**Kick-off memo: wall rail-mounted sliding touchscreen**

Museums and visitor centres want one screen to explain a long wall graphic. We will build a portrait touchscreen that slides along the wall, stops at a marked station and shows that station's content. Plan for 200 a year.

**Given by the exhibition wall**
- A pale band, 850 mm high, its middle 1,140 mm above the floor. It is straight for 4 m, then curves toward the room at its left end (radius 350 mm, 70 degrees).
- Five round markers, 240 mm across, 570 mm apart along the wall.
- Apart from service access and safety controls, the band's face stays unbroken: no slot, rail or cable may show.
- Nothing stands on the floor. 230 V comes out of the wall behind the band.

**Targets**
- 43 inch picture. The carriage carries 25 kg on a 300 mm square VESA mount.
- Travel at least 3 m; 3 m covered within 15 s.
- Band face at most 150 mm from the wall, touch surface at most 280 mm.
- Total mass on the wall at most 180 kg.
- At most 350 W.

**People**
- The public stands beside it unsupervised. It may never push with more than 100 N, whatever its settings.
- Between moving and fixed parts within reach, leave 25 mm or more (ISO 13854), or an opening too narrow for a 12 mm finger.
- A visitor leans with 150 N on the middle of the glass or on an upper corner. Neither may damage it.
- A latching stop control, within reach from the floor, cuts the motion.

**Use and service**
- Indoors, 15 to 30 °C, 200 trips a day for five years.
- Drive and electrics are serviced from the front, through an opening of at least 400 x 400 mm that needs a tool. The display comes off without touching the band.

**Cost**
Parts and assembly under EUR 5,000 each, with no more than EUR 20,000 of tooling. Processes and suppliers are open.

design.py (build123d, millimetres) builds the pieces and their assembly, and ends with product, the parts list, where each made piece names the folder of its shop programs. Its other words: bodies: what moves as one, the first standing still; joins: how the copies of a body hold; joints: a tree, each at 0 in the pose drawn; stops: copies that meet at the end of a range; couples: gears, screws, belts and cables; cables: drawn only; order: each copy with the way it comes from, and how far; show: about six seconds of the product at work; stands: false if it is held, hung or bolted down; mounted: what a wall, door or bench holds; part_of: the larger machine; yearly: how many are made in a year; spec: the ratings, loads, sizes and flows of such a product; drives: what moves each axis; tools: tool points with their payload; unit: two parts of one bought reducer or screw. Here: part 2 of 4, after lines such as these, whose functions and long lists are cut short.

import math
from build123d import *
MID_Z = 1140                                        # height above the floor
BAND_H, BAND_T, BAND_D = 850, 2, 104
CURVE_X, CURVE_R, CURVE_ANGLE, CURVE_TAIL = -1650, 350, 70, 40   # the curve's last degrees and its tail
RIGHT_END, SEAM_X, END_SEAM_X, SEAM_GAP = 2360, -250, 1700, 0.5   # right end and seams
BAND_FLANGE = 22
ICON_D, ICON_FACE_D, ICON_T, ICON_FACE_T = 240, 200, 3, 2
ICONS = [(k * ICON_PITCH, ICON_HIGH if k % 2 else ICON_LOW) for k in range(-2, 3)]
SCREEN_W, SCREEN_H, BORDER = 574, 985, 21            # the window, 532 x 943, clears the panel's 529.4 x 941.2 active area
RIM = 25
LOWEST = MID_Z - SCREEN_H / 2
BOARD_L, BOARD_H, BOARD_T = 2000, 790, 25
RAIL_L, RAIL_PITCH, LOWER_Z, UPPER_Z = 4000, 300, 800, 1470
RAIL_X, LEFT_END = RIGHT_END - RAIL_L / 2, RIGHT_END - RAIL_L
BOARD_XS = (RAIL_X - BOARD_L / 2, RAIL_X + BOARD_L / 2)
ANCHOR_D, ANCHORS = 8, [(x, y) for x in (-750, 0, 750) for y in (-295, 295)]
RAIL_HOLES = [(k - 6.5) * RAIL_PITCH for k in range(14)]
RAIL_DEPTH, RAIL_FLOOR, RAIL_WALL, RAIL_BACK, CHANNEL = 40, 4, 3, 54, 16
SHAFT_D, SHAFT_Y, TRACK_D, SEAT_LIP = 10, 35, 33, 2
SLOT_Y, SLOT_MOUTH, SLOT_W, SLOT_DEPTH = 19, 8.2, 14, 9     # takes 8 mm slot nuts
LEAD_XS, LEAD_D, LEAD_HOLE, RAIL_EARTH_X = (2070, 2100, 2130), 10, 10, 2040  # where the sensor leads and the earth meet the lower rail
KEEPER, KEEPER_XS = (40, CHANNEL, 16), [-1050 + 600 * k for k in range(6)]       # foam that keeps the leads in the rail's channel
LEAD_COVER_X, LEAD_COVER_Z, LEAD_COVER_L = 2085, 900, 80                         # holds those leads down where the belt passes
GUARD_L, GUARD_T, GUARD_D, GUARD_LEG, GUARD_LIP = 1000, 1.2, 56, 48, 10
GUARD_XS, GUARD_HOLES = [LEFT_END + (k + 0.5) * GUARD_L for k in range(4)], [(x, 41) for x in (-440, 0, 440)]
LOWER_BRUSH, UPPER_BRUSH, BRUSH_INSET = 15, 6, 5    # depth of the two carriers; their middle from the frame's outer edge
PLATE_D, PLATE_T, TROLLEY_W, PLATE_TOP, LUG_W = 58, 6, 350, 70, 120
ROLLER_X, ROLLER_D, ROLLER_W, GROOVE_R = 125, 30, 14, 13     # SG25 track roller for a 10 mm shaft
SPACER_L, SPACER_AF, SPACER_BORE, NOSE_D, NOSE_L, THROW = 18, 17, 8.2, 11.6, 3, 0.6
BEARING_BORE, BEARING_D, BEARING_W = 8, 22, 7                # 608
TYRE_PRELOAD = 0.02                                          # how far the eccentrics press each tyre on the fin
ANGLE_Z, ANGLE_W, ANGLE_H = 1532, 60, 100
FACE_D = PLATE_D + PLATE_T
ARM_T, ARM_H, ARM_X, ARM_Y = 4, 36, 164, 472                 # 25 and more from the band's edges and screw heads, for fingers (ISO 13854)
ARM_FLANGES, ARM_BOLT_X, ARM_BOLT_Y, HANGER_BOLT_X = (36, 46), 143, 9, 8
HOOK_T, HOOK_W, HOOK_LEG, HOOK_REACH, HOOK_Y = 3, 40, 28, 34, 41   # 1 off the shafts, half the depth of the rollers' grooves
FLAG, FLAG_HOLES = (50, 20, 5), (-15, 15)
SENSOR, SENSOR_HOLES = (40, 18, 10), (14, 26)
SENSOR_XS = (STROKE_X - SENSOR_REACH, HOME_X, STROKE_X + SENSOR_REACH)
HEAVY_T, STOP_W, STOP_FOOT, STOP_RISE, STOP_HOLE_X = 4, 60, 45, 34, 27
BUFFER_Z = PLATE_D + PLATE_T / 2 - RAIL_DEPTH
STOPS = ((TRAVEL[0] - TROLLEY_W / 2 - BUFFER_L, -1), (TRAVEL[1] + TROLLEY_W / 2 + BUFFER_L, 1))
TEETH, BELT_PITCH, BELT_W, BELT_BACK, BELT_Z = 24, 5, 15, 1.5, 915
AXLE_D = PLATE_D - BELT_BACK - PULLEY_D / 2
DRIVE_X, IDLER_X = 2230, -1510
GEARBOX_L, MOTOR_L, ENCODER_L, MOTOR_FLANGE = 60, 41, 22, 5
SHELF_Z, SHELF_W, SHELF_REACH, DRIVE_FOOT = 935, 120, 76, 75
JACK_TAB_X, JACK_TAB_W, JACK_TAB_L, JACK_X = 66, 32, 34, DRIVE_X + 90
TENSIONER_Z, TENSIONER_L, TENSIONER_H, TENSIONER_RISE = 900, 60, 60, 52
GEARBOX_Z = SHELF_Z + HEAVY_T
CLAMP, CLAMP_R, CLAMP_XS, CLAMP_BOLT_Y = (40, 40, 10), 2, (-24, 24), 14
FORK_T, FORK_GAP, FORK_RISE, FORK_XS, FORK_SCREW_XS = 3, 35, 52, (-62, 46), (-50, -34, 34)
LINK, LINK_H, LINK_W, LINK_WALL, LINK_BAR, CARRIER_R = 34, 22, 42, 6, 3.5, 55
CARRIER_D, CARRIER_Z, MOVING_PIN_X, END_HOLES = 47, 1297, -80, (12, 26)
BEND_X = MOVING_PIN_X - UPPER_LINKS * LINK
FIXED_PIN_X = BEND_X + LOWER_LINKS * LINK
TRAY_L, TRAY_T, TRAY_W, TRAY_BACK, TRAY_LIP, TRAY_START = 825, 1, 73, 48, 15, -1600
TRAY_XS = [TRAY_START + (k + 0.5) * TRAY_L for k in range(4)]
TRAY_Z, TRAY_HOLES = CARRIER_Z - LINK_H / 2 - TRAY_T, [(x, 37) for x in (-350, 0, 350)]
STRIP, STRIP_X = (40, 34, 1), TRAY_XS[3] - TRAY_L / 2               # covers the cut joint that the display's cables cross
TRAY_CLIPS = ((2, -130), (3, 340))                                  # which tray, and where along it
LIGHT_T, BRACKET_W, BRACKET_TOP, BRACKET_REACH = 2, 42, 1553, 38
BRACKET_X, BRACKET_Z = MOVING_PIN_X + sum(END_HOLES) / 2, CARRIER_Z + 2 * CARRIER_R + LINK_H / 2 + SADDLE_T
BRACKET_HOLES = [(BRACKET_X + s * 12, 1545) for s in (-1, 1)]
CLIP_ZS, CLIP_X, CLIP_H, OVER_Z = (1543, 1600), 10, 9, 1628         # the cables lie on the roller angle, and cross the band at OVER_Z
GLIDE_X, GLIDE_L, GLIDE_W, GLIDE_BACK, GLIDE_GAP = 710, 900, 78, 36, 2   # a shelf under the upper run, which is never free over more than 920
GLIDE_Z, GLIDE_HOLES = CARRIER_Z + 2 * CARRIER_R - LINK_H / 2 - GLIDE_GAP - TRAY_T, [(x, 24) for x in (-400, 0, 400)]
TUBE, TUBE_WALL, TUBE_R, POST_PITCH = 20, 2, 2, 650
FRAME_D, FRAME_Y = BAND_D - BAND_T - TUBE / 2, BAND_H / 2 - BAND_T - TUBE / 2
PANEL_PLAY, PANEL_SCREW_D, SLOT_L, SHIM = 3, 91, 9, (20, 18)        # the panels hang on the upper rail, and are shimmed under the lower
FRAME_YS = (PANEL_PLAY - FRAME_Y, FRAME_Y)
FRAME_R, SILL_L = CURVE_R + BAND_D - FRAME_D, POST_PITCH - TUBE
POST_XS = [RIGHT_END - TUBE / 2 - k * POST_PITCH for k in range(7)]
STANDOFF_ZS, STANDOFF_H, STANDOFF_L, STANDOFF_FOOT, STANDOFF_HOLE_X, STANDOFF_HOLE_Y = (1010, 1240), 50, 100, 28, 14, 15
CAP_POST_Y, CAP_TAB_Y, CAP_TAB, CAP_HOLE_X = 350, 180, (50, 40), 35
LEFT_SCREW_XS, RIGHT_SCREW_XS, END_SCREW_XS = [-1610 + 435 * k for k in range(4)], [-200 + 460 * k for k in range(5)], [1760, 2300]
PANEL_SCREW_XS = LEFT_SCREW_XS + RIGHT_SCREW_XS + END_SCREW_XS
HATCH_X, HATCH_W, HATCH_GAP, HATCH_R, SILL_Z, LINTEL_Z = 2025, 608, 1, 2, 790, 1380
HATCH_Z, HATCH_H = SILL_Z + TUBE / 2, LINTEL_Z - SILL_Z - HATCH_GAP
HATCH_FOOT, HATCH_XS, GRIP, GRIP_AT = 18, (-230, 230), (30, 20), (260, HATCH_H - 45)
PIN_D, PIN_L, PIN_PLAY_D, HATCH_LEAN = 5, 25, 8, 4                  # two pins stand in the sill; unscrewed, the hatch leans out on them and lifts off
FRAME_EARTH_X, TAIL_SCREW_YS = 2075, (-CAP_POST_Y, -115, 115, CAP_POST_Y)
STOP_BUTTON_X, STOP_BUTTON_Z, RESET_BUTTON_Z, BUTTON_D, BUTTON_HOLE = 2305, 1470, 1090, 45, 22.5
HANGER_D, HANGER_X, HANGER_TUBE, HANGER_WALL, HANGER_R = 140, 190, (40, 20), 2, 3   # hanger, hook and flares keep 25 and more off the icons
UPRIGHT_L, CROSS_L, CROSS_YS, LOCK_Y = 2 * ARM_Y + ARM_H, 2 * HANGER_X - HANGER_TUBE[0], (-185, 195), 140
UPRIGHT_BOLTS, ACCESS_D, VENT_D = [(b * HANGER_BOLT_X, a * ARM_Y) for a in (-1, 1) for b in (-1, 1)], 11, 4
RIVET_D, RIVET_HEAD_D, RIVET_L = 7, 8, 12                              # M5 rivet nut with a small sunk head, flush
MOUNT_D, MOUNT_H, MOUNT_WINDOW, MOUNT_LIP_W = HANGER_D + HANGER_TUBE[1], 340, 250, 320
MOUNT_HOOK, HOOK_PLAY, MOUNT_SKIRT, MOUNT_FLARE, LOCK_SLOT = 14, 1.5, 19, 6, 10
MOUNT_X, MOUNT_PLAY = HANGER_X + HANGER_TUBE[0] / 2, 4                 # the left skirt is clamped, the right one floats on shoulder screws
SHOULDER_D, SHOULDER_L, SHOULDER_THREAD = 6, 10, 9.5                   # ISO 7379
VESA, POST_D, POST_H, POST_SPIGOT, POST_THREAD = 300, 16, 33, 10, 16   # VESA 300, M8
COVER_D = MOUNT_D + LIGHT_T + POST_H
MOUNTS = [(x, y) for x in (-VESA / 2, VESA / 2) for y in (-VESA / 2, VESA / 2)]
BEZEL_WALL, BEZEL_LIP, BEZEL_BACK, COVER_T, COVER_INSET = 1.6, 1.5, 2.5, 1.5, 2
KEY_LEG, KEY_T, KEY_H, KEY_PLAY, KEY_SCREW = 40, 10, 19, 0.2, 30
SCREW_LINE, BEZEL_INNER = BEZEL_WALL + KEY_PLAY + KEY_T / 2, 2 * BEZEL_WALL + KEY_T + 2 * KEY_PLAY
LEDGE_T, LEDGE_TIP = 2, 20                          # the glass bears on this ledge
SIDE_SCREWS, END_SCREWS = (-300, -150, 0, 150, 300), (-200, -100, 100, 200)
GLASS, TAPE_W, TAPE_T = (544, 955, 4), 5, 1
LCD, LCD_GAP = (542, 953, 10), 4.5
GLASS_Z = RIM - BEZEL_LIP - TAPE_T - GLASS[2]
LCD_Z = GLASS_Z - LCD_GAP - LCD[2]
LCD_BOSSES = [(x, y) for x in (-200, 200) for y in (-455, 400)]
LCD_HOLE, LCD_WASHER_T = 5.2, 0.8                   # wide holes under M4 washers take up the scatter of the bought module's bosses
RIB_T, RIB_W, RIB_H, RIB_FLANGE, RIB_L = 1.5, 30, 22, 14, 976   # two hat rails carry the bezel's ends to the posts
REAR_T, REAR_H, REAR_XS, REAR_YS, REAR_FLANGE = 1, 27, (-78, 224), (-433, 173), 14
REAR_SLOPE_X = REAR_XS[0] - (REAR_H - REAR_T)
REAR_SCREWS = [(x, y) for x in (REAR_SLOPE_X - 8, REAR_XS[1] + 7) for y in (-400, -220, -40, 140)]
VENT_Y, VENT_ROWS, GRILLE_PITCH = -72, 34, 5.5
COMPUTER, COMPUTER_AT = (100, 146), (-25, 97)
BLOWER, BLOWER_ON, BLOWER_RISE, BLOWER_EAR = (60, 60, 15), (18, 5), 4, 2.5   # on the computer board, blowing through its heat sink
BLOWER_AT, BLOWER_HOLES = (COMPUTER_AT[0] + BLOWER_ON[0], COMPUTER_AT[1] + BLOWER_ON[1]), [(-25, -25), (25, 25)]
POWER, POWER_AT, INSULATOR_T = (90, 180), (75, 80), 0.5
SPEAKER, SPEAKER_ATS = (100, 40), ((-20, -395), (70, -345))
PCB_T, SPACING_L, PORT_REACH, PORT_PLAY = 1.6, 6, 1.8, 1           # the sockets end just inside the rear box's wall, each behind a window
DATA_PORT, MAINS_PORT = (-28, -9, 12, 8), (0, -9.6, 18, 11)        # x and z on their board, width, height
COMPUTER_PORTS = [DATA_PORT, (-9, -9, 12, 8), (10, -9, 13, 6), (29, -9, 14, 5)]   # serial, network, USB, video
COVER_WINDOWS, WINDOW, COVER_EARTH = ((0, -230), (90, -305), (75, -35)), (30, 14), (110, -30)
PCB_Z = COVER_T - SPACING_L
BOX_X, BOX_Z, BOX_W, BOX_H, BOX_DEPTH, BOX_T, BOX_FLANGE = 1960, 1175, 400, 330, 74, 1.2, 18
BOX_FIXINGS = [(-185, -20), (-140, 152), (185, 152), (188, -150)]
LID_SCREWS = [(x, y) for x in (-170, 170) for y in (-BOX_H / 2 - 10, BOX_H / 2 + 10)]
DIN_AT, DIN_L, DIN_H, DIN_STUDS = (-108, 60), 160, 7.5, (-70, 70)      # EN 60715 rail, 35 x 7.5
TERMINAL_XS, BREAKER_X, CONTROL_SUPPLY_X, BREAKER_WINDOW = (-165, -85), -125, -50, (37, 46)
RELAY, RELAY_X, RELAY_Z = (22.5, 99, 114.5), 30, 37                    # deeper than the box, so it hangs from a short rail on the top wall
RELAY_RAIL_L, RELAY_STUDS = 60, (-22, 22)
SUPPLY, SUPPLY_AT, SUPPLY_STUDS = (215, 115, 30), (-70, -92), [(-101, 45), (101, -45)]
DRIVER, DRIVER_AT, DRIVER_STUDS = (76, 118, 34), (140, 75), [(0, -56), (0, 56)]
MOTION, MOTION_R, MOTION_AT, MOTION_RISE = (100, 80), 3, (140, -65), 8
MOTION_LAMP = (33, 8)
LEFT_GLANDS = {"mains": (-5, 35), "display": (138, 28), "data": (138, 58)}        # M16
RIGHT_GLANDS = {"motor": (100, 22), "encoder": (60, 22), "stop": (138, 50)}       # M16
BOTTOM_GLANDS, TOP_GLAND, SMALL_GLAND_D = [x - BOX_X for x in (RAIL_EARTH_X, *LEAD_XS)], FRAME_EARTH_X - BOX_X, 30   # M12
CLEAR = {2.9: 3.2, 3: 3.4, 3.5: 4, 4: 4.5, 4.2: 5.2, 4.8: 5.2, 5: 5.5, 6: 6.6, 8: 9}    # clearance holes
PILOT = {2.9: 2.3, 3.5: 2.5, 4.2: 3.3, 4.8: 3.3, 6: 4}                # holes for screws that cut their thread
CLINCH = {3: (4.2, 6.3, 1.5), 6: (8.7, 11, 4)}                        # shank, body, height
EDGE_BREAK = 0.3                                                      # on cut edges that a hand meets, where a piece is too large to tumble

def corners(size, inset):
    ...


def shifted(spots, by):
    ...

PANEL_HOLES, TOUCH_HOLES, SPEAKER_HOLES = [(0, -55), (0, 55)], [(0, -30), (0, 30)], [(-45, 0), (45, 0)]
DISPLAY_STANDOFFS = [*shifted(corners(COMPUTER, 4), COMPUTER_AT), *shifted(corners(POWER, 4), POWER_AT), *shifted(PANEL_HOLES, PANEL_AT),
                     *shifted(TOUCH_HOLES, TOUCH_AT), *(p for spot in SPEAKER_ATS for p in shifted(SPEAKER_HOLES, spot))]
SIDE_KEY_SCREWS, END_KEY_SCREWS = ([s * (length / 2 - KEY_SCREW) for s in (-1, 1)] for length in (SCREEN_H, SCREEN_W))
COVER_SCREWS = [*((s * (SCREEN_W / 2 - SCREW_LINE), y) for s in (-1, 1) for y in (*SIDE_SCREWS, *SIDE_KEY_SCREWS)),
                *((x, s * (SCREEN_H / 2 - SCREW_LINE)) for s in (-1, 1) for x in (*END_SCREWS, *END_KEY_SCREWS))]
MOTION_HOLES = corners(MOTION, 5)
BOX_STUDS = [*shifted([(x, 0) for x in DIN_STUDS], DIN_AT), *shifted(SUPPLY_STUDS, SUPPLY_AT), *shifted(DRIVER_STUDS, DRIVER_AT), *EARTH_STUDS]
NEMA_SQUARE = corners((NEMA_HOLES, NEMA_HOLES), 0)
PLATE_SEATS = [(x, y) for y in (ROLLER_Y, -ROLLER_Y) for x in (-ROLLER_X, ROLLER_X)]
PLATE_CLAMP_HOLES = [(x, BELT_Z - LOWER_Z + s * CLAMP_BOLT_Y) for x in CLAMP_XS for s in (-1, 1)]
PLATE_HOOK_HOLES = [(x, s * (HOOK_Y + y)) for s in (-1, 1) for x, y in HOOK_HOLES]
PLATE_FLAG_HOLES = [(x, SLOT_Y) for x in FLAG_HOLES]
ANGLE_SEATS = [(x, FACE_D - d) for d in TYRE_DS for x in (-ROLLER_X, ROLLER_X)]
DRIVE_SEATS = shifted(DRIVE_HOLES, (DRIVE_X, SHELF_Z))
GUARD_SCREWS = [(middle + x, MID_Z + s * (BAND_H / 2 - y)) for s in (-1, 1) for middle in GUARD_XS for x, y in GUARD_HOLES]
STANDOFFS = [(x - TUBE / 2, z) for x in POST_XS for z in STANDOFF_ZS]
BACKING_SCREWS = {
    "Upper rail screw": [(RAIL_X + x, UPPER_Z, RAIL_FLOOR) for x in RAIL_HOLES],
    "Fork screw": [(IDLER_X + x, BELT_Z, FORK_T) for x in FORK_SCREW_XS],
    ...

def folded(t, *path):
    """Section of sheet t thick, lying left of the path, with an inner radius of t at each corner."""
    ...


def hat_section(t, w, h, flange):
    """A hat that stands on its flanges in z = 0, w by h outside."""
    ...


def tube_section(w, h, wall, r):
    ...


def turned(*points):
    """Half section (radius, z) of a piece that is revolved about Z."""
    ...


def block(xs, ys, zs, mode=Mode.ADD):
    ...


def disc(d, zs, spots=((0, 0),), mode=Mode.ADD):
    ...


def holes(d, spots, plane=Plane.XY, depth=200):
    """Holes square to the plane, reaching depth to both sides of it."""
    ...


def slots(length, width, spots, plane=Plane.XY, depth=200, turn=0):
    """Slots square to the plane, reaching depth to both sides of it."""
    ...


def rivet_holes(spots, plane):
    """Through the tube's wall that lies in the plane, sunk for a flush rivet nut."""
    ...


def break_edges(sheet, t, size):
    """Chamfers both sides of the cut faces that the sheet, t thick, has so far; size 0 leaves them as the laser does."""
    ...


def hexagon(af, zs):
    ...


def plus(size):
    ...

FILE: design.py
def make_hatch_sill():
    pins = [(x, 0) for x in HATCH_XS]
    with BuildPart() as sill:
        extrude(Plane.YZ * tube_section(TUBE, TUBE, TUBE_WALL, TUBE_R), SILL_L / 2, both=True)
        holes(CLEAR[PIN_D], pins, Plane.XZ.offset(-TUBE / 2), TUBE / 2)
        holes(PIN_PLAY_D, pins, Plane.XZ.offset(TUBE / 2), TUBE / 2)
    return sill.part


def make_hatch_lintel():
    with BuildPart() as lintel:
        extrude(Plane.YZ * tube_section(TUBE, TUBE, TUBE_WALL, TUBE_R), SILL_L / 2, both=True)
        rivet_holes([(x, 0) for x in HATCH_XS], Plane.XY.offset(TUBE / 2))
        holes(PILOT[4.2], [(FRAME_EARTH_X - HATCH_X, 0)], Plane.XY.offset(-TUBE / 2), TUBE / 2)
    return lintel.part


def make_panel_shim():
    with BuildPart() as shim:
        block(plus(SHIM[0]), plus(SHIM[1]), (0, PANEL_PLAY))
        slots(SHIM[1] + CLEAR[5], CLEAR[5], [(0, -SHIM[1] / 2)], turn=90)
    return shim.part


# ---- Band and icons

def band_section():
    half, back = BAND_H / 2, BAND_T - BAND_FLANGE
    return Plane.YZ * folded(BAND_T, (half, back), (half, BAND_T), (-half, BAND_T), (-half, back))


def flange_slots(xs, start):
    """For the screws at xs, in both flanges of the panel that begins at start"""
    slots(SLOT_L, CLEAR[4.2], [(x - start, PANEL_SCREW_D + BAND_T - BAND_D) for x in xs], Plane.XZ, BAND_H)


def make_right_panel(edge_break=EDGE_BREAK):
    """Its origin is the seam, on the panel's rear face."""
    with BuildPart() as panel:
        extrude(band_section(), END_SEAM_X - SEAM_GAP - SEAM_X, dir=(1, 0, 0))
        break_edges(panel, BAND_T, edge_break)
        flange_slots(RIGHT_SCREW_XS, SEAM_X)
    return panel.part


def make_end_panel(edge_break=EDGE_BREAK):
    # the last length of the band, with the hatch's opening and the stop button's hole
    with BuildPart() as panel:
        extrude(band_section(), RIGHT_END - END_SEAM_X, dir=(1, 0, 0))
        with BuildSketch():
            with Locations((HATCH_X - END_SEAM_X, HATCH_Z + HATCH_H / 2 - MID_Z)):
                RectangleRounded(HATCH_W + 2 * HATCH_GAP, HATCH_H + 2 * HATCH_GAP, HATCH_R)
        extrude(amount=BAND_T, mode=Mode.SUBTRACT)
        break_edges(panel, BAND_T, edge_break)
        flange_slots(END_SCREW_XS, END_SEAM_X)
        holes(BUTTON_HOLE, [(STOP_BUTTON_X - END_SEAM_X, STOP_BUTTON_Z - MID_Z)])
    return panel.part


def make_left_panel(edge_break=EDGE_BREAK):
    """Its origin is where the curve begins, on the panel's rear face."""
    relief, turn = (8, 11), math.radians(CURVE_ANGLE)
    centre = Axis((0, 0, BAND_T + CURVE_R), (0, 1, 0))
    with BuildPart() as panel:
        extrude(Pos(relief[1], 0) * band_section(), SEAM_X - SEAM_GAP - CURVE_X - relief[1], dir=(1, 0, 0))
        block(relief, plus(BAND_H - 6 * BAND_T), (0, BAND_T))
        block((0, relief[0]), plus(BAND_H), (0, BAND_T))
        edge = panel.faces().sort_by(Axis.X)[0]
        revolve(edge, centre, CURVE_ANGLE)
        extrude(edge.rotate(centre, CURVE_ANGLE), CURVE_TAIL, dir=(-math.cos(turn), 0, math.sin(turn)))
        break_edges(panel, BAND_T, edge_break)
        flange_slots(LEFT_SCREW_XS, CURVE_X)
        tail = Plane(Pos(centre.position) * Rot(0, CURVE_ANGLE, 0) * Pos(0, 0, -CURVE_R))
        slots(SLOT_L, CLEAR[4.2], [(TUBE / 2 - CURVE_TAIL, y) for y in TAIL_SCREW_YS], tail, 2 * BAND_T)
    return panel.part


def make_hatch(edge_break=EDGE_BREAK):
    # it stands on the sill by its foot, and is screwed to the lintel
    with BuildPart() as hatch:
        extrude(Plane.YZ * folded(BAND_T, (HATCH_H, BAND_T), (0, BAND_T), (0, -HATCH_FOOT)), HATCH_W / 2, both=True)
        fillet(hatch.edges().filter_by(Axis.Z).group_by(Axis.Y)[-1], HATCH_R)
        slots(*GRIP, [GRIP_AT])
        break_edges(hatch, BAND_T, edge_break)
        holes(PIN_D, [(x, -TUBE / 2) for x in HATCH_XS], Plane.XZ)
        slots(SLOT_L, CLEAR[5], [(x, LINTEL_Z - HATCH_Z) for x in HATCH_XS])
    return hatch.part


def make_end_cap(edge_break=EDGE_BREAK):
    with BuildPart() as cap:
        block((0, BAND_T), plus(BAND_H), (3 * BAND_T, BAND_D))
        for s in (-1, 1):
            tab = folded(BAND_T, (-CAP_TAB[0], 0), (BAND_T, 0), (BAND_T, BAND_D))
            extrude(Plane.XZ.offset(s * CAP_TAB_Y) * tab, CAP_TAB[1] / 2, both=True)
        break_edges(cap, BAND_T, edge_break)
        holes(CLEAR[4.8], [(-CAP_HOLE_X, s * CAP_TAB_Y) for s in (-1, 1)])
        holes(CLEAR[4.2], [(s * CAP_POST_Y, FRAME_D) for s in (-1, 1)], Plane.YZ)
        holes(BUTTON_HOLE, [(RESET_BUTTON_Z - MID_Z, BUTTON_D)], Plane.YZ)
    return cap.part


def make_icon_base():
    with BuildPart() as base:
        disc(ICON_D, (0, ICON_T))
    return base.part


def make_icon_face():
    with BuildPart() as face:
        disc(ICON_FACE_D, (0, ICON_FACE_T))
    return face.part


def make_stop_button():
    # the stop button, without its contact block
    with BuildPart() as button:
        disc(40, (18, 30))
        fillet(button.edges().sort_by(Axis.Z)[-1], 8)
        disc(20, (8, 18))
        disc(30, (0, 8))
        disc(22, (-14, 0))
    return button.part


def make_reset_button():
    with BuildPart() as button:
        disc(30, (0, 8))
        disc(22, (-14, 10))
    return button.part


def make_contact_block():
    with BuildPart() as contacts:
        disc(30, (0, 14))
        block(plus(30), plus(30), (14, 45))
        holes(22, [(0, 0)], depth=13)
    return contacts.part


# ---- Hanger

def make_hanger_upright():
    with BuildPart() as upright:
        extrude(Plane.XZ * tube_section(*HANGER_TUBE, HANGER_WALL, HANGER_R), UPRIGHT_L / 2, both=True)
        holes(CLEAR[6], UPRIGHT_BOLTS)
        holes(ACCESS_D, UPRIGHT_BOLTS, Plane.XY.offset(HANGER_TUBE[1] / 2), HANGER_TUBE[1] / 2)
        rivet_holes([(s * LOCK_Y, 0) for s in (-1, 1)], Plane.YZ.offset(HANGER_TUBE[0] / 2))
    return upright.part


def make_cross_tube():
    with BuildPart() as tube:
        extrude(Plane.YZ * tube_section(*HANGER_TUBE, HANGER_WALL, HANGER_R), CROSS_L / 2, both=True)
        holes(VENT_D, [(0, 0)], Plane.XY.offset(-HANGER_TUBE[1] / 2), HANGER_TUBE[1] / 2)   # vent for welding
    return tube.part


def tube_plug(w, h, wall, r):
    with BuildPart() as cap:
        with BuildSketch():
            RectangleRounded(w, h, r)
        extrude(amount=2.5)
        extrude(tube_section(w - 2 * wall + 0.04, h - 2 * wall + 0.04, wall, 1), -10)
    return cap.part


def make_rivet_nut():
    sunk = (RIVET_HEAD_D - RIVET_D) / 2
    with BuildPart() as nut:
        revolve(turned((0, -RIVET_L), (RIVET_D / 2, -RIVET_L), (RIVET_D / 2, -sunk), (RIVET_HEAD_D / 2, 0), (0, 0)), Axis.Z)
        holes(5, [(0, 0)])
    return nut.part


def make_mounting_plate():
    """Its flared skirts find the uprights, and its upper lip hooks behind the cross tube, so that the display hangs safely before the lock screws go in."""
    left, right, mouth = -MOUNT_X, MOUNT_X + MOUNT_PLAY, -MOUNT_SKIRT - MOUNT_FLARE
    lip, rear = CROSS_YS[1] + HANGER_TUBE[0] / 2 + LIGHT_T, -HANGER_TUBE[1] - HOOK_PLAY - LIGHT_T
    skirts = folded(LIGHT_T, (left - MOUNT_FLARE, mouth), (left, -MOUNT_SKIRT), (left, 0), (right, 0), (right, -MOUNT_SKIRT), (right + MOUNT_FLARE, mouth))
    locks = [(s * LOCK_Y, -HANGER_TUBE[1] / 2) for s in (-1, 1)]
    with BuildPart() as plate:
        extrude(Plane.XZ * skirts, MOUNT_H / 2, both=True)
        extrude(Plane.YZ * folded(LIGHT_T, (lip - MOUNT_HOOK, rear), (lip, rear), (lip, LIGHT_T), (0, LIGHT_T)), MOUNT_LIP_W / 2, both=True)
        with BuildSketch():
            RectangleRounded(MOUNT_WINDOW, MOUNT_WINDOW, 20)
        extrude(amount=LIGHT_T, mode=Mode.SUBTRACT)
        holes(CLEAR[8], MOUNTS)
        slots(LOCK_SLOT, CLEAR[5], locks, Plane.YZ.offset(left), 2 * LIGHT_T)
        slots(LOCK_SLOT, SHOULDER_D + 0.4, locks, Plane.YZ.offset(right), 2 * LIGHT_T)
    return plate.part


# ---- Display

def bezel_section():
    """From the outer face inward, and from the back forward. All behind the lip"""
    chamber, under_lip = KEY_T + 2 * KEY_PLAY, RIM - BEZEL_LIP
    with BuildSketch() as section:
        Polygon((0, 0), (BEZEL_WALL, 0), (BEZEL_WALL, COVER_T), (BEZEL_INNER, COVER_T), (BEZEL_INNER, under_lip), (BORDER, under_lip), (BORDER, RIM), (0, RIM), align=None)
        fillet(section.vertices().group_by(Axis.Y)[-1], 0.6)
        with Locations((BEZEL_INNER, GLASS_Z - TAPE_T)):
            Rectangle(LEDGE_TIP - BEZEL_INNER, LEDGE_T, align=(Align.MIN, Align.MAX))
        with Locations((BEZEL_WALL, COVER_T + BEZEL_BACK)):
            Rectangle(chamber, under_lip - COVER_T - BEZEL_BACK, align=Align.MIN, mode=Mode.SUBTRACT)
    return section.sketch


def bezel(length, screws, key_screws):
    with BuildPart() as member:
        extrude(Plane.YZ * bezel_section(), length / 2, both=True)
        for s in (-1, 1):
            split(bisect_by=Plane((s * length / 2, 0, 0), z_dir=(-s, -1, 0)))
        holes(PILOT[2.9], [(x, SCREW_LINE) for x in screws], depth=RIM / 2)
        holes(CLEAR[2.9], [(x, SCREW_LINE) for x in key_screws], depth=RIM / 2)
    return member.part


def make_bezel_side():
    return bezel(SCREEN_H, SIDE_SCREWS, SIDE_KEY_SCREWS)


def make_bezel_end():
    return bezel(SCREEN_W, END_SCREWS, END_KEY_SCREWS)


KEY_INSET = BEZEL_WALL + KEY_PLAY
KEY_HOLES = [(KEY_SCREW - KEY_INSET, KEY_T / 2), (KEY_T / 2, KEY_SCREW - KEY_INSET)]


def make_corner_key():
    with BuildPart() as key:
        block((0, KEY_LEG), (0, KEY_T), (0, KEY_H))
        block((0, KEY_T), (0, KEY_LEG), (0, KEY_H))
        holes(PILOT[2.9], KEY_HOLES)
    return key.part


def make_glass_tape():
    """Wrapped round the glass's edge, and drawn as the bezel's groove squeezes it"""
    through = (-TAPE_T, GLASS[2] + TAPE_T)
    with BuildPart() as tape:
        block(plus(SCREEN_W - 2 * BEZEL_INNER), plus(SCREEN_H - 2 * BEZEL_INNER), through)
        block(plus(GLASS[0]), plus(GLASS[1]), (0, GLASS[2]), Mode.SUBTRACT)
        block(plus(GLASS[0] - 2 * TAPE_W), plus(GLASS[1] - 2 * TAPE_W), through, Mode.SUBTRACT)
    return tape.part


def make_touch_glass():
    with BuildPart() as glass:
        block(plus(GLASS[0]), plus(GLASS[1]), (0, GLASS[2]))
    return glass.part


def make_lcd_module():
    with BuildPart() as lcd:
        block(plus(LCD[0]), plus(LCD[1]), (0, LCD[2]))
        disc(14, (COVER_T - LCD_Z, 0), LCD_BOSSES)
        holes(4, LCD_BOSSES, Plane.XY.offset(COVER_T - LCD_Z), 8)
    return lcd.part


def make_back_cover(edge_break=EDGE_BREAK):
    with BuildPart() as cover:
        with BuildSketch():
            RectangleRounded(SCREEN_W - 2 * COVER_INSET, SCREEN_H - 2 * COVER_INSET, 2)
            with Locations(*COVER_WINDOWS):
                SlotOverall(*WINDOW, mode=Mode.SUBTRACT)
        extrude(amount=COVER_T)
        break_edges(cover, COVER_T, edge_break)
        holes(CLEAR[2.9], COVER_SCREWS)
        holes(LCD_HOLE, LCD_BOSSES)
        holes(POST_SPIGOT + 0.2, MOUNTS)
        holes(CLINCH[3][0], REAR_SCREWS + DISPLAY_STANDOFFS)
        holes(4, [COVER_EARTH])
    return cover.part


def make_cover_rail(edge_break=EDGE_BREAK):
    with BuildPart() as rail:
        extrude(hat_section(RIB_T, RIB_W, RIB_H, RIB_FLANGE), RIB_L / 2, both=True)
        break_edges(rail, RIB_T, edge_break)
        holes(POST_D + 0.2, [(0, s * VESA / 2) for s in (-1, 1)])
    return rail.part


def make_insulator():
    # lies on the cover, under the whole power board
    with BuildPart() as sheet:
        block(plus(POWER[0]), plus(POWER[1]), (0, INSULATOR_T))
        holes(4.5, corners(POWER, 4))
    return sheet.part


def make_mount_post():
    with BuildPart() as post:
        disc(POST_D, (0, POST_H))
        chamfer(post.edges().sort_by(Axis.Z)[-1], 0.5)
        disc(POST_SPIGOT, (-COVER_T, 0))
        holes(8, [(0, 0)], Plane.XY.offset(POST_H), POST_THREAD)
        holes(6.8, [(0, 0)])
    return post.part


def make_rear_box(edge_break=EDGE_BREAK):
    (left, right), (low, high), t = REAR_XS, REAR_YS, REAR_T
    top, middle = t - REAR_H, (low + high) / 2
    hat = folded(t, (right + REAR_FLANGE, 0), (right - t, 0), (right - t, top), (left, top), (REAR_SLOPE_X, 0), (REAR_SLOPE_X - REAR_FLANGE, 0))
    ends = folded(t, (low, -0.3), (low, -REAR_H), (high, -REAR_H), (high, -0.3))
    with BuildPart() as box:
        extrude(Plane.XZ.offset(-middle) * hat, (high - low) / 2 - 3 * t, both=True)
        extrude(Plane.YZ.offset(left + 2) * ends, right - left - 6, dir=(1, 0, 0))
        with BuildSketch(Plane.XZ.offset(-high), Plane.XZ.offset(-low - t)):
            Polygon((REAR_SLOPE_X + 5, -0.3), (left + 2, top + 3), (left + 2, -0.3), align=None)
        extrude(amount=t)
        for width, height in ((RIB_W + 2 * RIB_FLANGE, RIB_T), (RIB_W + 2 * RIB_T, 2 * RIB_T), (RIB_W, RIB_H)):   # the right rail runs through
            block(((VESA - width - 1) / 2, (VESA + width + 1) / 2), REAR_YS, (-height - 0.5, 0), Mode.SUBTRACT)
        with BuildSketch(Plane.XZ.offset(-high)):
            for board, ports in ((COMPUTER_AT, COMPUTER_PORTS), (POWER_AT, [MAINS_PORT])):
                for x, z, w, h in ports:
                    with Locations((board[0] + x, PCB_Z + z)):
                        RectangleRounded(w + 2 * PORT_PLAY, h + 2 * PORT_PLAY, 1)
        extrude(amount=t, mode=Mode.SUBTRACT)
        break_edges(box, t, edge_break)
        holes(3, [(left + 2 + 6 * i, -7 - 6 * k) for i in range(3) for k in range(3)], Plane.XZ, high - low)   # vents in both ends
        holes(CLEAR[3], REAR_SCREWS)
        holes(POST_D + 2, [(x, y) for x, y in MOUNTS if x > 0])
        with Locations((left + 30, VENT_Y), (right - 30, VENT_Y)):   # vents
            with GridLocations(10, 14, 3, VENT_ROWS):
                Hole(2, REAR_H)
        holes(4, shifted([(i * GRILLE_PITCH, k * GRILLE_PITCH) for i in range(-4, 5) for k in range(-4, 5) if abs(i) + abs(k) < 6], BLOWER_AT))   # the blower's intake
        with Locations(*SPEAKER_ATS):
            with GridLocations(9, 9, 8, 3):
                Hole(2, REAR_H)
        with BuildSketch(Plane(((left + REAR_SLOPE_X) / 2, middle, top / 2), x_dir=(0, 1, 0), z_dir=(-1, 0, -1))):
            with GridLocations(80, 0, 7, 1):
                SlotOverall(50, 4)
        extrude(amount=2 * t, both=True, mode=Mode.SUBTRACT)
    return box.part


# Bought boards of the display: each lies on z = 0 with its parts toward -Z

def socket_mouth(port, edge):
    x, z, w, h = port
    block((x - w / 2, x + w / 2), (edge - 12, edge + PORT_REACH), (z - h / 2, z + h / 2), Mode.SUBTRACT)


def make_computer_board():
    edge, sink, bosses = COMPUTER[1] / 2, (BLOWER_ON[0] - BLOWER[0] / 2 - 18.5, BLOWER_ON[1]), shifted(BLOWER_HOLES, BLOWER_ON)
    with BuildPart() as board:
        block(plus(COMPUTER[0]), plus(COMPUTER[1]), (-PCB_T, 0))
        holes(3.2, corners(COMPUTER, 4))
        block(plus(84), (edge - 18, edge + PORT_REACH), (-17, -PCB_T))
        for port in COMPUTER_PORTS:
            socket_mouth(port, edge)
        with Locations((*sink, -PCB_T)):   # heat sink, its fins along the blower's stream
            Box(35, BLOWER[1], BLOWER_RISE, align=(Align.CENTER, Align.CENTER, Align.MAX))
            with GridLocations(0, 3, 1, 20):
                Box(35, 1, BLOWER_RISE + BLOWER[2], align=(Align.CENTER, Align.CENTER, Align.MAX))
        disc(6, (-PCB_T - BLOWER_RISE, -PCB_T), bosses)
        holes(3, bosses)
        for x in (-30, -10, 10, 30):
            block((x - 7, x + 7), (10 - edge, 16 - edge), (-8, -PCB_T))
        block((40, 46), (-52, -38), (-8, -PCB_T))
        block((14, 22), (-45, -39), (-8, -PCB_T))
    return board.part


def make_blower():
    """Draws in at -Z and blows out at -X."""
    with BuildPart() as blower:
        block(plus(BLOWER[0]), plus(BLOWER[1]), (-BLOWER[2], 0))
        fillet(blower.edges().filter_by(Axis.Z), 4)
        with BuildSketch(Plane.XY.offset(-BLOWER_EAR)):
            with Locations(*BLOWER_HOLES):
                Rectangle(12, 12)
        extrude(amount=-BLOWER[2], mode=Mode.SUBTRACT)
        holes(CLEAR[3], BLOWER_HOLES)
        disc(42, (-BLOWER[2], -2), mode=Mode.SUBTRACT)
        block((-BLOWER[0] / 2, 0), (-17, 25), (2 - BLOWER[2], -2), Mode.SUBTRACT)
        disc(22, (3 - BLOWER[2], -2))
    return blower.part


def make_power_board():
    edge = POWER[1] / 2
    with BuildPart() as board:
        block(plus(POWER[0]), plus(POWER[1]), (-PCB_T, 0))
        holes(3.2, corners(POWER, 4))
        block(plus(24), (edge - 18, edge + PORT_REACH), (-17.6, -PCB_T))   # IEC 60320 C6 inlet
        socket_mouth(MAINS_PORT, edge)
        block((-18, 18), (-25, 10), (-18, -PCB_T))
        disc(16, (-17, -PCB_T), [(-22, 40), (0, 40), (22, 40)])
        disc(10, (-14, -PCB_T), [(-20, -50), (0, -50), (20, -50)])
        block((-41, -35), (10, 24), (-8, -PCB_T))
        block((35, 41), (-27, -13), (-8, -PCB_T))
        block((-7, 7), (6 - edge, 12 - edge), (-8, -PCB_T))
    return board.part


def small_board(size, spots):
    with BuildPart() as board:
        block(plus(size[0]), plus(size[1]), (-PCB_T, 0))
        holes(3.2, spots)
        block(plus(16), plus(16), (-3.5, -PCB_T))
        for s in (-1, 1):
            block(plus(size[0] - 16), (s * (size[1] / 2 - 17), s * (size[1] / 2 - 12)), (-6, -PCB_T))
    return board.part


def make_speaker():
    with BuildPart() as speaker:
        block(plus(SPEAKER[0]), plus(12), (-PCB_T, 0))
        block(plus(SPEAKER[0] - 20), plus(SPEAKER[1]), (-19, 0))
        holes(3.2, SPEAKER_HOLES)
        with BuildSketch(Plane.XY.offset(-19)):
            SlotOverall(70, 30)
        extrude(amount=3, mode=Mode.SUBTRACT)
    return speaker.part


def plug(w, h, grip):
    """The nose reaches 14 into its socket, below z = 0."""
    with BuildPart() as part:
        block(plus(w + 0.04), plus(h + 0.04), (-14, 0))
        chamfer(part.edges().group_by(Axis.Z)[0], 0.5)
        block(plus(w + 3), plus(h + 3), (0, grip))
    return part.part


# ---- Control box

def make_control_box():
    x, y, t = BOX_W / 2, BOX_H / 2, BOX_T
    hat = folded(t, (-y - BOX_FLANGE, BOX_DEPTH - t), (-y, BOX_DEPTH - t), (-y, 0), (y, 0), (y, BOX_DEPTH - t), (y + BOX_FLANGE, BOX_DEPTH - t))
    with BuildPart() as box:
        extrude(Plane.YZ * hat, x - 2.5 * t, both=True)
        extrude(Plane.XZ * folded(t, (-x, BOX_DEPTH - 0.5), (-x, 0), (x, 0), (x, BOX_DEPTH - 0.5)), y - 2.5 * t, both=True)
        holes(CLEAR[4.8], BOX_FIXINGS)
        holes(4, BOX_STUDS)
        holes(CLINCH[3][0], LID_SCREWS + shifted(MOTION_HOLES, MOTION_AT))
        holes(16.2, LEFT_GLANDS.values(), Plane.YZ.offset(-x), 5)
        holes(16.2, RIGHT_GLANDS.values(), Plane.YZ.offset(x), 5)
        holes(12.2, [(u, SMALL_GLAND_D) for u in BOTTOM_GLANDS], Plane.XZ.offset(y), 5)
        holes(12.2, [(TOP_GLAND, SMALL_GLAND_D)], Plane.XZ.offset(-y), 5)
        holes(4, [(RELAY_X, RELAY_Z + z) for z in RELAY_STUDS], Plane.XZ.offset(-y), 5)
    return box.part


def make_control_lid():
    with BuildPart() as lid:
        with BuildSketch():
            RectangleRounded(BOX_W, BOX_H + 2 * BOX_FLANGE, 4)
            with Locations((0, -130), (0, 130)):
                with GridLocations(20, 0, 16, 1):
                    SlotOverall(36, 4, rotation=90, mode=Mode.SUBTRACT)
            with Locations((BREAKER_X, DIN_AT[1])):   # the breaker's nose and toggle stand through
                RectangleRounded(*BREAKER_WINDOW, 1, mode=Mode.SUBTRACT)
        extrude(amount=BOX_T)
        holes(CLEAR[3], LID_SCREWS)
        holes(10, shifted([MOTION_LAMP], MOTION_AT))   # sight hole over the status lamp
    return lid.part


def din_rail(length, studs):
    with BuildPart() as rail:
        block(plus(length), plus(27), (0, DIN_H))
        block(plus(length), plus(35), (DIN_H - 1, DIN_H))
        block(plus(length), plus(25), (1, DIN_H), Mode.SUBTRACT)
        holes(CLEAR[4], [(x, 0) for x in studs])
    return rail.part


def din_module(w, h, depth, step):
    """Stands on the rail's top, z = 0, and its claws catch behind the rail's lips."""
    with BuildPart() as module:
        block(plus(w), plus(h), (-4, step))
        block(plus(w), plus(45), (step, depth))
        block(plus(w), plus(35), (-1, 0), Mode.SUBTRACT)
        block(plus(w), plus(33.8), (-4, -1), Mode.SUBTRACT)
    return module.part


def make_breaker():
    with BuildPart() as breaker:
        add(din_module(36, 82, 68, 46))
        block(plus(30), (2, 10), (68, 76))
    return breaker.part


def flat_unit(size, studs, terminal):
    """A cased unit on a base plate, with a recess at each stud and a row of terminals (xs, ys)."""
    with BuildPart() as unit:
        block(plus(size[0]), plus(size[1]), (0, size[2]))
        with BuildSketch(Plane.XY.offset(1.5)):
            with Locations(*studs):
                Rectangle(16, 16)
        extrude(amount=size[2], mode=Mode.SUBTRACT)
        block(*terminal, (20, size[2]), Mode.SUBTRACT)
        holes(CLEAR[4], studs)
    return unit.part


def make_drive_supply():
    return flat_unit(SUPPLY, SUPPLY_STUDS, ((SUPPLY[0] / 2 - 18, SUPPLY[0] / 2), (-34, SUPPLY[1] / 2)))

def make_stepper_driver():
    with BuildPart() as driver:
        add(flat_unit(DRIVER, DRIVER_STUDS, ((-DRIVER[0] / 2, 14 - DRIVER[0] / 2), plus(DRIVER[1]))))
        for _, y in DRIVER_STUDS:   # open slots, 112 apart
            block(plus(CLEAR[4]), (y, 2 * y), (0, DRIVER[2]), Mode.SUBTRACT)
    return driver.part


def make_motion_board():
    with BuildPart() as board:
        with BuildSketch():
            RectangleRounded(*MOTION, MOTION_R)
        extrude(amount=PCB_T)
        holes(3.2, MOTION_HOLES)
    return board.part


# ---- Standard parts, to their catalogue sizes

def shank(d, length):
    c = min(0.12 * d, 0.6)
    return [(0, -length), (d / 2 - c, -length), (d / 2, c - length), (d / 2, 0)]


def make_cap_screw(d, length):
    head, key = {3: (5.5, 2.5), 4: (7, 3), 5: (8.5, 4), 6: (10, 5), 8: (13, 6)}[d]
    with BuildPart() as screw:
        revolve(turned(*shank(d, length), (head / 2, 0), (head / 2, 0.9 * d), (head / 2 - 0.1 * d, d), (0, d)), Axis.Z)
        add(hexagon(key, (0.45 * d, d)), mode=Mode.SUBTRACT)
    return screw.part


def make_button_screw(d, length):
    head, key, high = {4: (7.6, 2.5, 2.2), 5: (9.5, 3, 2.75), 6: (10.5, 4, 3.3), 8: (14, 5, 4.4)}[d]
    with BuildPart() as screw:
        revolve(turned(*shank(d, length), (head / 2, 0), (head / 2, 0.15 * high), (0.45 * head, 0.45 * high), (0.62 * key, high), (0, high)), Axis.Z)
        add(hexagon(key, (0.4 * high, high)), mode=Mode.SUBTRACT)
    return screw.part


def pan_head(stem, head, high):
    with BuildPart() as screw:
        revolve(turned(*stem, (head / 2, 0), (head / 2, 0.55 * high), (0.32 * head, high), (0, high)), Axis.Z)
        block(plus(0.5 * head), plus(0.12 * head), (0.45 * high, high), Mode.SUBTRACT)
        block(plus(0.12 * head), plus(0.5 * head), (0.45 * high, high), Mode.SUBTRACT)
    return screw.part


def make_pan_screw(length):
    return pan_head(shank(3, length), 5.6, 2.4)


def make_tapping_screw(d, length):
    return pan_head([(0, -length), (0.1 * d, -length), (d / 2, 0.8 * d - length), (d / 2, 0)], 1.9 * d, 0.83 * d)


def make_wood_screw(d, length):
    with BuildPart() as screw:
        revolve(turned((0, -length), (0.04 * d, -length), (d / 2, 1.2 * d - length), (d / 2, -d / 2), (d, 0), (0, 0)), Axis.Z)
        add(hexagon(0.6 * d, (-0.45 * d, 0)), mode=Mode.SUBTRACT)
    return screw.part


def make_hexagon_bolt(d, length, af, high):
    with BuildPart() as bolt:
        revolve(turned(*shank(d, length), (0, 0)), Axis.Z)
        add(hexagon(af, (0, high)))
    return bolt.part


def make_shoulder_screw():
    top = SHOULDER_L + 4.5
    with BuildPart() as screw:
        revolve(turned(*shank(5, SHOULDER_THREAD), (SHOULDER_D / 2, 0), (SHOULDER_D / 2, SHOULDER_L), (5, SHOULDER_L), (5, top), (0, top)), Axis.Z)
        add(hexagon(3, (top - 2.5, top)), mode=Mode.SUBTRACT)
    return screw.part


def make_set_screw(d, length):
    with BuildPart() as screw:
        revolve(turned(*shank(d, length), (0, 0)), Axis.Z)
        add(hexagon(d / 2, (-3, 0)), mode=Mode.SUBTRACT)
    return screw.part


def make_nut(d, af, high, collar=0):
    with BuildPart() as nut:
        add(hexagon(af, (0, high)))
        if collar:
            disc(0.88 * af, (high, collar))
        holes(d, [(0, 0)])
    return nut.part


def make_ring(bore, outside, high):
    with BuildPart() as ring:
        disc(outside, (0, high))
        if bore:
            holes(bore, [(0, 0)])
    return ring.part


def make_clinch_nut(d):
    neck, body, high = CLINCH[d]
    with BuildPart() as nut:
        disc(body, (0, high))
        disc(neck, (-0.9, 0))
        holes(d, [(0, 0)])
    return nut.part


def make_gland(d):
    af, cap, high, bore = {12: (15, 16.7, 22, 6.5), 16: (19, 21.2, 25, 10)}[d]
    with BuildPart() as gland:
        revolve(turned((0, -8), (d / 2, -8), (d / 2, 5.5), (cap / 2, 5.5), (cap / 2, high - 5), (0.48 * d, high), (0, high)), Axis.Z)
        add(hexagon(af, (0, 3.5)))
        holes(bore, [(0, 0)])
    return gland.part


# ---- Places

WALL = Plane((0, -BOARD_T, -LOWEST), x_dir=(1, 0, 0), z_dir=(0, -1, 0)).location
WAYS = {"out": (0, 0, 0), "in": (180, 0, 0), "up": (-90, 0, 0), "down": (90, 0, 0), "right": (0, 90, 0), "left": (0, -90, 0)}
FLIP = Rot(180, 0, 0)


def at(x, z, d, way="out", spin=0):
    """The place (x, z, d), with the piece's own Z pointing that way."""
    return WALL * Pos(x, z, d) * Rot(*WAYS[way]) * Rot(0, 0, spin)


def in_display(x, y, z, way="out", spin=0):
    return at(x, MID_Z + y, COVER_D + z, way, spin)


def in_box(x, y, z, way="out", spin=0):
    return at(BOX_X + x, BOX_Z + y, z, way, spin)


def along(places, z, turn=Location()):
    return [place * Pos(0, 0, z) * turn for place in places]


LOWER_SEATS = [at(x, LOWER_Z + y, PLATE_D, "in") for x, y in PLATE_SEATS]
UPPER_SEATS = [at(x, ANGLE_Z, FACE_D - y, "down") for x, y in ANGLE_SEATS]
LOWER_AXLES = [seat * Pos(THROW * (k > 1), 0, 0) for k, seat in enumerate(LOWER_SEATS)]
UPPER_AXLES = [seat * (Pos(THROW, -TYRE_PRELOAD) if k > 1 else Pos(0, TYRE_PRELOAD)) for k, seat in enumerate(UPPER_SEATS)]
ARMS = [at(s * ARM_X, MID_Z + v * ARM_Y, FACE_D, spin=90 - 90 * s) for v in (-1, 1) for s in (-1, 1)]
ARM_REAR = [arm * Pos(ARM_BOLT_X - ARM_X, s * ARM_BOLT_Y, 0) for arm in ARMS for s in (-1, 1)]
ARM_FRONT = [arm * Pos(HANGER_X - ARM_X + s * HANGER_BOLT_X, 0, HANGER_D - FACE_D) for arm in ARMS for s in (-1, 1)]
GEARBOX, IDLER = at(DRIVE_X, GEARBOX_Z, AXLE_D, "up"), at(IDLER_X, BELT_Z, AXLE_D, "up")
STOP_PLACES = [at(x, LOWER_Z, RAIL_DEPTH, spin=90 - 90 * s) for x, s in STOPS]
STOP_BOLTS = [stop * Pos(STOP_HOLE_X, s * SLOT_Y, 0) for stop in STOP_PLACES for s in (-1, 1)]
SENSORS = [at(x, LOWER_Z + SLOT_Y, RAIL_DEPTH) for x in SENSOR_XS]
LOCKS = [at(s * MOUNT_X, MID_Z + v * LOCK_Y, HANGER_D + HANGER_TUBE[1] / 2, way) for s, way in ((-1, "left"), (1, "right")) for v in (-1, 1)]
CURVE_POST = at(CURVE_X, MID_Z, FRAME_D + FRAME_R) * Rot(0, CURVE_ANGLE, 0) * Pos(TUBE / 2 - CURVE_TAIL, 0, -FRAME_R)
BIG_GLANDS = [in_box(s * BOX_W / 2, y, z, way) for s, way, glands in ((-1, "left", LEFT_GLANDS), (1, "right", RIGHT_GLANDS)) for y, z in glands.values()]
SMALL_GLANDS = [*(in_box(x, -BOX_H / 2, SMALL_GLAND_D, "down") for x in BOTTOM_GLANDS), in_box(TOP_GLAND, BOX_H / 2, SMALL_GLAND_D, "up")]
RELAY_RAIL = in_box(RELAY_X, BOX_H / 2 - BOX_T, RELAY_Z, "down", 90)
HATCH_SEATS = [at(HATCH_X + x, LINTEL_Z, BAND_D - BAND_T) for x in HATCH_XS]
BLOWER_SEAT = in_display(*BLOWER_AT, PCB_Z - PCB_T - BLOWER_RISE)
CLIP_SEATS = [at(TRAY_XS[k] + x, TRAY_Z + TRAY_T, CARRIER_D, "up", 90) for k, x in TRAY_CLIPS]
FIXED_END = [at(FIXED_PIN_X + x, TRAY_Z + TRAY_T, CARRIER_D, "up") for x in END_HOLES]
DIN_Z, PORT_Y = BOX_T + DIN_H, REAR_YS[1] + 1
DATA_PLUG = (COMPUTER_AT[0] + DATA_PORT[0], PORT_Y, PCB_Z + DATA_PORT[1])
MAINS_PLUG = (POWER_AT[0] + MAINS_PORT[0], PORT_Y, PCB_Z + MAINS_PORT[1])
PLUG_GRIP, FRAME_BACK = 24, FRAME_D - TUBE / 2

FIXED = {
    "Left backing": [at(BOARD_XS[0], MID_Z, 0)],
    "Right backing": [at(BOARD_XS[1], MID_Z, 0)],
    "Wall anchor": [at(middle + x, MID_Z + y, 0) for middle in BOARD_XS for x, y in ANCHORS],
    **{name: [at(*screw) for screw in screws] for name, screws in BACKING_SCREWS.items()},
    "Slot guard": [at(middle, MID_Z + s * BAND_H / 2, 0, spin=90 + 90 * s) for s in (-1, 1) for middle in GUARD_XS],
    "Guard screw": [at(x, z, GUARD_T) for x, z in GUARD_SCREWS],
    "Lower rail": [at(RAIL_X, LOWER_Z, 0)],
    "Guide shaft": [at(RAIL_X, LOWER_Z + s * SHAFT_Y, TRACK_D, "right") for s in (1, -1)],
    "Lower rail screw": [at(RAIL_X + x, LOWER_Z, RAIL_FLOOR) for x in RAIL_HOLES],
    "Rail earth screw": [at(RAIL_EARTH_X, LOWER_Z + RAIL_BACK / 2, LEAD_D, "up")],
    "Lead bush": [at(x, LOWER_Z + RAIL_BACK / 2, LEAD_D, "up") for x in LEAD_XS],
    "Lead keeper": [at(x, LOWER_Z, LEAD_D + 3) for x in KEEPER_XS],
    "Lead cover": [at(LEAD_COVER_X, LEAD_COVER_Z, 0)],
    "Upper rail": [at(RAIL_X, UPPER_Z, 0)],
    "Limit switch": SENSORS[::2],
    "Home sensor": SENSORS[1:2],
    "Sensor nut": SENSORS,
    "Sensor screw": [sensor * Pos(x, 0, SENSOR[2] - 3.5) for sensor in SENSORS for x in SENSOR_HOLES],
    "End stop": STOP_PLACES,
    "Stop nut": STOP_BOLTS,
    "Stop screw": along(STOP_BOLTS, HEAVY_T),
    "Buffer": [stop * Pos(0, 0, BUFFER_Z) * Rot(0, -90, 0) for stop in STOP_PLACES],
    "Buffer nut": [stop * Pos(HEAVY_T, 0, BUFFER_Z) * Rot(0, 90, 0) for stop in STOP_PLACES],
    "Drive bracket": [at(DRIVE_X, SHELF_Z, 0)],
    "Drive insert": [at(x, z, 0, "in") for x, z in DRIVE_SEATS],
    "Drive washer": [at(x, z, HEAVY_T) for x, z in DRIVE_SEATS],
    "Drive screw": [at(x, z, HEAVY_T + 1.6) for x, z in DRIVE_SEATS],
    "Gearbox": [GEARBOX],
    "Gearbox screw": [GEARBOX * Pos(x, y, -HEAVY_T) * FLIP for x, y in NEMA_SQUARE],
    "Motor": along([GEARBOX], GEARBOX_L),
    "Motor screw": [GEARBOX * Pos(x, y, GEARBOX_L + MOTOR_FLANGE) for x, y in NEMA_SQUARE],
    "Tensioner base": [at(JACK_X, TENSIONER_Z, 0)],
    "Jack nut": [at(DRIVE_X + JACK_TAB_X, BELT_Z, AXLE_D, "left")],
    "Jack screw": [at(JACK_X, BELT_Z, AXLE_D, "right")],
    "Idler fork": [at(IDLER_X, BELT_Z, 0)],
    "Idler bolt": along([IDLER], FORK_GAP / 2 + FORK_T),
    "Idler nut": along([IDLER], -FORK_GAP / 2 - FORK_T, FLIP),
    "Idler spacer": [IDLER * Pos(0, 0, z) for z in (-FORK_GAP / 2, BEARING_W)],
    "Idler inner ring": [IDLER * Pos(0, 0, z) for z in (-BEARING_W, 0)],
    "Belt": [at((DRIVE_X + IDLER_X) / 2, BELT_Z, AXLE_D, "up")],
    "Carrier tray": [at(x, TRAY_Z, 0) for x in TRAY_XS],
    "Tray strip": [at(STRIP_X, TRAY_Z + TRAY_T, CARRIER_D, "up")],
    "Glide shelf": [at(GLIDE_X, GLIDE_Z, 0)],
    "Cable carrier": [at(BEND_X, CARRIER_Z + CARRIER_R, CARRIER_D)],
    "Fixed end screw": along(FIXED_END, LINK_BAR),
    "Tray clip": CLIP_SEATS,
    "Tray clip screw": along(CLIP_SEATS, CLIP_H),
    "Tray nut": along(FIXED_END + CLIP_SEATS, -TRAY_T, FLIP),
    "Control box": [in_box(0, 0, 0)],
    "Box stud": [in_box(x, y, 0) for x, y in BOX_STUDS],
    "Box nut": [in_box(x, y, BOX_T + under) for (x, y), under in zip(BOX_STUDS, (1, 1, 1.5, 1.5, 1.5, 1.5, 0, 0, 0))],
    "Board standoff": [in_box(x, y, 0) for x, y in shifted(MOTION_HOLES, MOTION_AT)],
    "Motion board": [in_box(*MOTION_AT, MOTION_RISE)],
    "Motion board screw": [in_box(x, y, MOTION_RISE + PCB_T) for x, y in shifted(MOTION_HOLES, MOTION_AT)],
    "DIN rail": [in_box(*DIN_AT, BOX_T)],
    "Mains terminals": [in_box(x, DIN_AT[1], DIN_Z) for x in TERMINAL_XS],
    "Breaker": [in_box(BREAKER_X, DIN_AT[1], DIN_Z)],
    "Control supply": [in_box(CONTROL_SUPPLY_X, DIN_AT[1], DIN_Z)],
    "Relay rail": [RELAY_RAIL],
    "Relay stud": [RELAY_RAIL * Pos(u, 0, -BOX_T) for u in RELAY_STUDS],
    "Relay nut": [RELAY_RAIL * Pos(u, 0, 1) for u in RELAY_STUDS],
    "Safety relay": along([RELAY_RAIL], DIN_H),
    "Drive supply": [in_box(*SUPPLY_AT, BOX_T)],
    "Stepper driver": [in_box(*DRIVER_AT, BOX_T)],
    "Large gland": BIG_GLANDS,
    "Large gland nut": along(BIG_GLANDS, -BOX_T, FLIP),
    "Small gland": SMALL_GLANDS,
    "Small gland nut": along(SMALL_GLANDS, -BOX_T, FLIP),
    "Lid nut": [in_box(x, y, BOX_DEPTH - BOX_T, "in") for x, y in LID_SCREWS],
    "Control lid": [in_box(0, 0, BOX_DEPTH)],
    "Lid screw": [in_box(x, y, BOX_DEPTH + BOX_T) for x, y in LID_SCREWS],
    "Standoff": [at(x, z, 0) for x, z in STANDOFFS],
    "Post screw": [at(x - LIGHT_T, z + s * STANDOFF_HOLE_Y, FRAME_D, "left") for x, z in STANDOFFS for s in (-1, 1)],
    "Frame rail": [at(CURVE_X, MID_Z + y, FRAME_D) for y in FRAME_YS],
    "Frame post": [*(at(x, MID_Z, FRAME_D) for x in POST_XS), CURVE_POST * Rot(0, 90, 0)],
    "Hatch sill": [at(HATCH_X, SILL_Z, FRAME_D)],
    "Hatch lintel": [at(HATCH_X, LINTEL_Z, FRAME_D)],
    "Hatch nut": HATCH_SEATS,
    "Lower brush": [at(RAIL_X, MID_Z + FRAME_YS[0] - TUBE / 2 + BRUSH_INSET, FRAME_BACK, "in")],
    "Upper brush": [at(RAIL_X, MID_Z + FRAME_YS[1] + TUBE / 2 - BRUSH_INSET, FRAME_BACK, "in")],
    "Frame plug": [CURVE_POST * Pos(-TUBE / 2, y, 0) * Rot(0, -90, 0) for y in FRAME_YS],
    "Frame earth screw": [at(FRAME_EARTH_X, LINTEL_Z, FRAME_BACK, "in")],
    "Left cap": [at(LEFT_END, MID_Z, 0)],
    "End cap": [at(RIGHT_END, MID_Z, 0)],
    "Cap screw": [at(RIGHT_END + BAND_T, MID_Z + s * CAP_POST_Y, FRAME_D, "right") for s in (-1, 1)],
    "Stop button": [at(STOP_BUTTON_X, STOP_BUTTON_Z, BAND_D)],
    "Reset button": [at(RIGHT_END + BAND_T, RESET_BUTTON_Z, BUTTON_D, "right")],
    "Stop contacts": [at(STOP_BUTTON_X, STOP_BUTTON_Z, BAND_D - BAND_T, "in")],
    "Reset contact": [at(RIGHT_END, RESET_BUTTON_Z, BUTTON_D, "left")],
    "Left panel": [at(CURVE_X, MID_Z, BAND_D - BAND_T)],
    "Right panel": [at(SEAM_X, MID_Z, BAND_D - BAND_T)],
    "End panel": [at(END_SEAM_X, MID_Z, BAND_D - BAND_T)],
    "Panel screw": [at(x, MID_Z + s * BAND_H / 2, PANEL_SCREW_D, way) for s, way in ((1, "up"), (-1, "down")) for x in PANEL_SCREW_XS],
    "Panel shim": [at(x, MID_Z - BAND_H / 2 + BAND_T, PANEL_SCREW_D, "up") for x in PANEL_SCREW_XS],
    "Tail screw": [CURVE_POST * Pos(0, y, TUBE / 2 + BAND_T) for y in TAIL_SCREW_YS],
    "Hatch": [at(HATCH_X, HATCH_Z, BAND_D - BAND_T)],
    "Hatch pin": [at(HATCH_X + x, HATCH_Z + BAND_T, FRAME_D, "down") for x in HATCH_XS],
    "Hatch screw": along(HATCH_SEATS, BAND_T),
    "Icon base": [at(x, z, BAND_D) for x, z in ICONS],
    "Icon face": [at(x, z, BAND_D + ICON_T) for x, z in ICONS],
}
CARRIAGE = {
    "Roller plate": [at(0, LOWER_Z, PLATE_D)],
    "Roller angle": [at(0, ANGLE_Z, FACE_D, "up")],
    "Roller spacer": LOWER_SEATS[:2] + UPPER_SEATS[:2],
    "Eccentric spacer": LOWER_SEATS[2:] + UPPER_SEATS[2:],
    "Track roller hub": along(LOWER_AXLES, SPACER_L),
    "Tyre inner ring": along(UPPER_AXLES, SPACER_L),
    "Lower roller bolt": along(LOWER_AXLES, SPACER_L + ROLLER_W),
    "Upper roller bolt": along(UPPER_AXLES, SPACER_L + BEARING_W),
    "Roller washer": along(LOWER_AXLES + UPPER_AXLES, -PLATE_T, FLIP),
    "Roller nut": along(LOWER_AXLES + UPPER_AXLES, -PLATE_T - 1.6, FLIP),
    "Safety hook": [at(0, LOWER_Z + s * HOOK_Y, PLATE_D, spin=90 - 90 * s) for s in (-1, 1)],
    "Hook screw": [at(x, LOWER_Z + y, PLATE_D - HOOK_T, "in") for x, y in PLATE_HOOK_HOLES],
    "Sensor flag": [at(0, LOWER_Z + SLOT_Y, PLATE_D - FLAG[2])],
    "Flag screw": [at(x, LOWER_Z + y, FACE_D) for x, y in PLATE_FLAG_HOLES],
    "Belt clamp": [at(x, BELT_Z, PLATE_D) for x in CLAMP_XS],
    "Clamp screw": [at(x, LOWER_Z + y, FACE_D) for x, y in PLATE_CLAMP_HOLES],
    "Arm": ARMS,
    "Arm bolt": along(ARM_REAR, ARM_T),
    "Arm nut": along(ARM_REAR, -PLATE_T, FLIP),
    "Arm clinch nut": along(ARM_FRONT, -ARM_T, FLIP),
    "Hanger screw": along(ARM_FRONT, HANGER_WALL),
    "Carrier bracket": [at(BRACKET_X, BRACKET_Z, FACE_D)],
    "Bracket screw": [at(x, z, FACE_D + LIGHT_T) for x, z in BRACKET_HOLES],
    "Carrier end": [at(MOVING_PIN_X, CARRIER_Z + 2 * CARRIER_R, CARRIER_D)],
    "Moving end screw": [at(MOVING_PIN_X + x, BRACKET_Z + LIGHT_T, CARRIER_D, "up") for x in END_HOLES],
    "Cable clip": [at(0, z, FACE_D) for z in CLIP_ZS],
    "Clip screw": [at(0, z, FACE_D + CLIP_H) for z in CLIP_ZS],
    "Hanger upright": [at(s * HANGER_X, MID_Z, HANGER_D + HANGER_TUBE[1] / 2, spin=90 - 90 * s) for s in (-1, 1)],
    "Cross tube": [at(0, MID_Z + y, HANGER_D + HANGER_TUBE[1] / 2) for y in CROSS_YS],
    "Tube plug": [at(s * HANGER_X, MID_Z + v * UPRIGHT_L / 2, HANGER_D + HANGER_TUBE[1] / 2, way) for v, way in ((1, "up"), (-1, "down")) for s in (-1, 1)],
    "Rivet nut": LOCKS,
    "Lock washer": along(LOCKS[:2], LIGHT_T),
    "Lock screw": along(LOCKS[:2], LIGHT_T + 1),
    "Shoulder screw": LOCKS[2:],
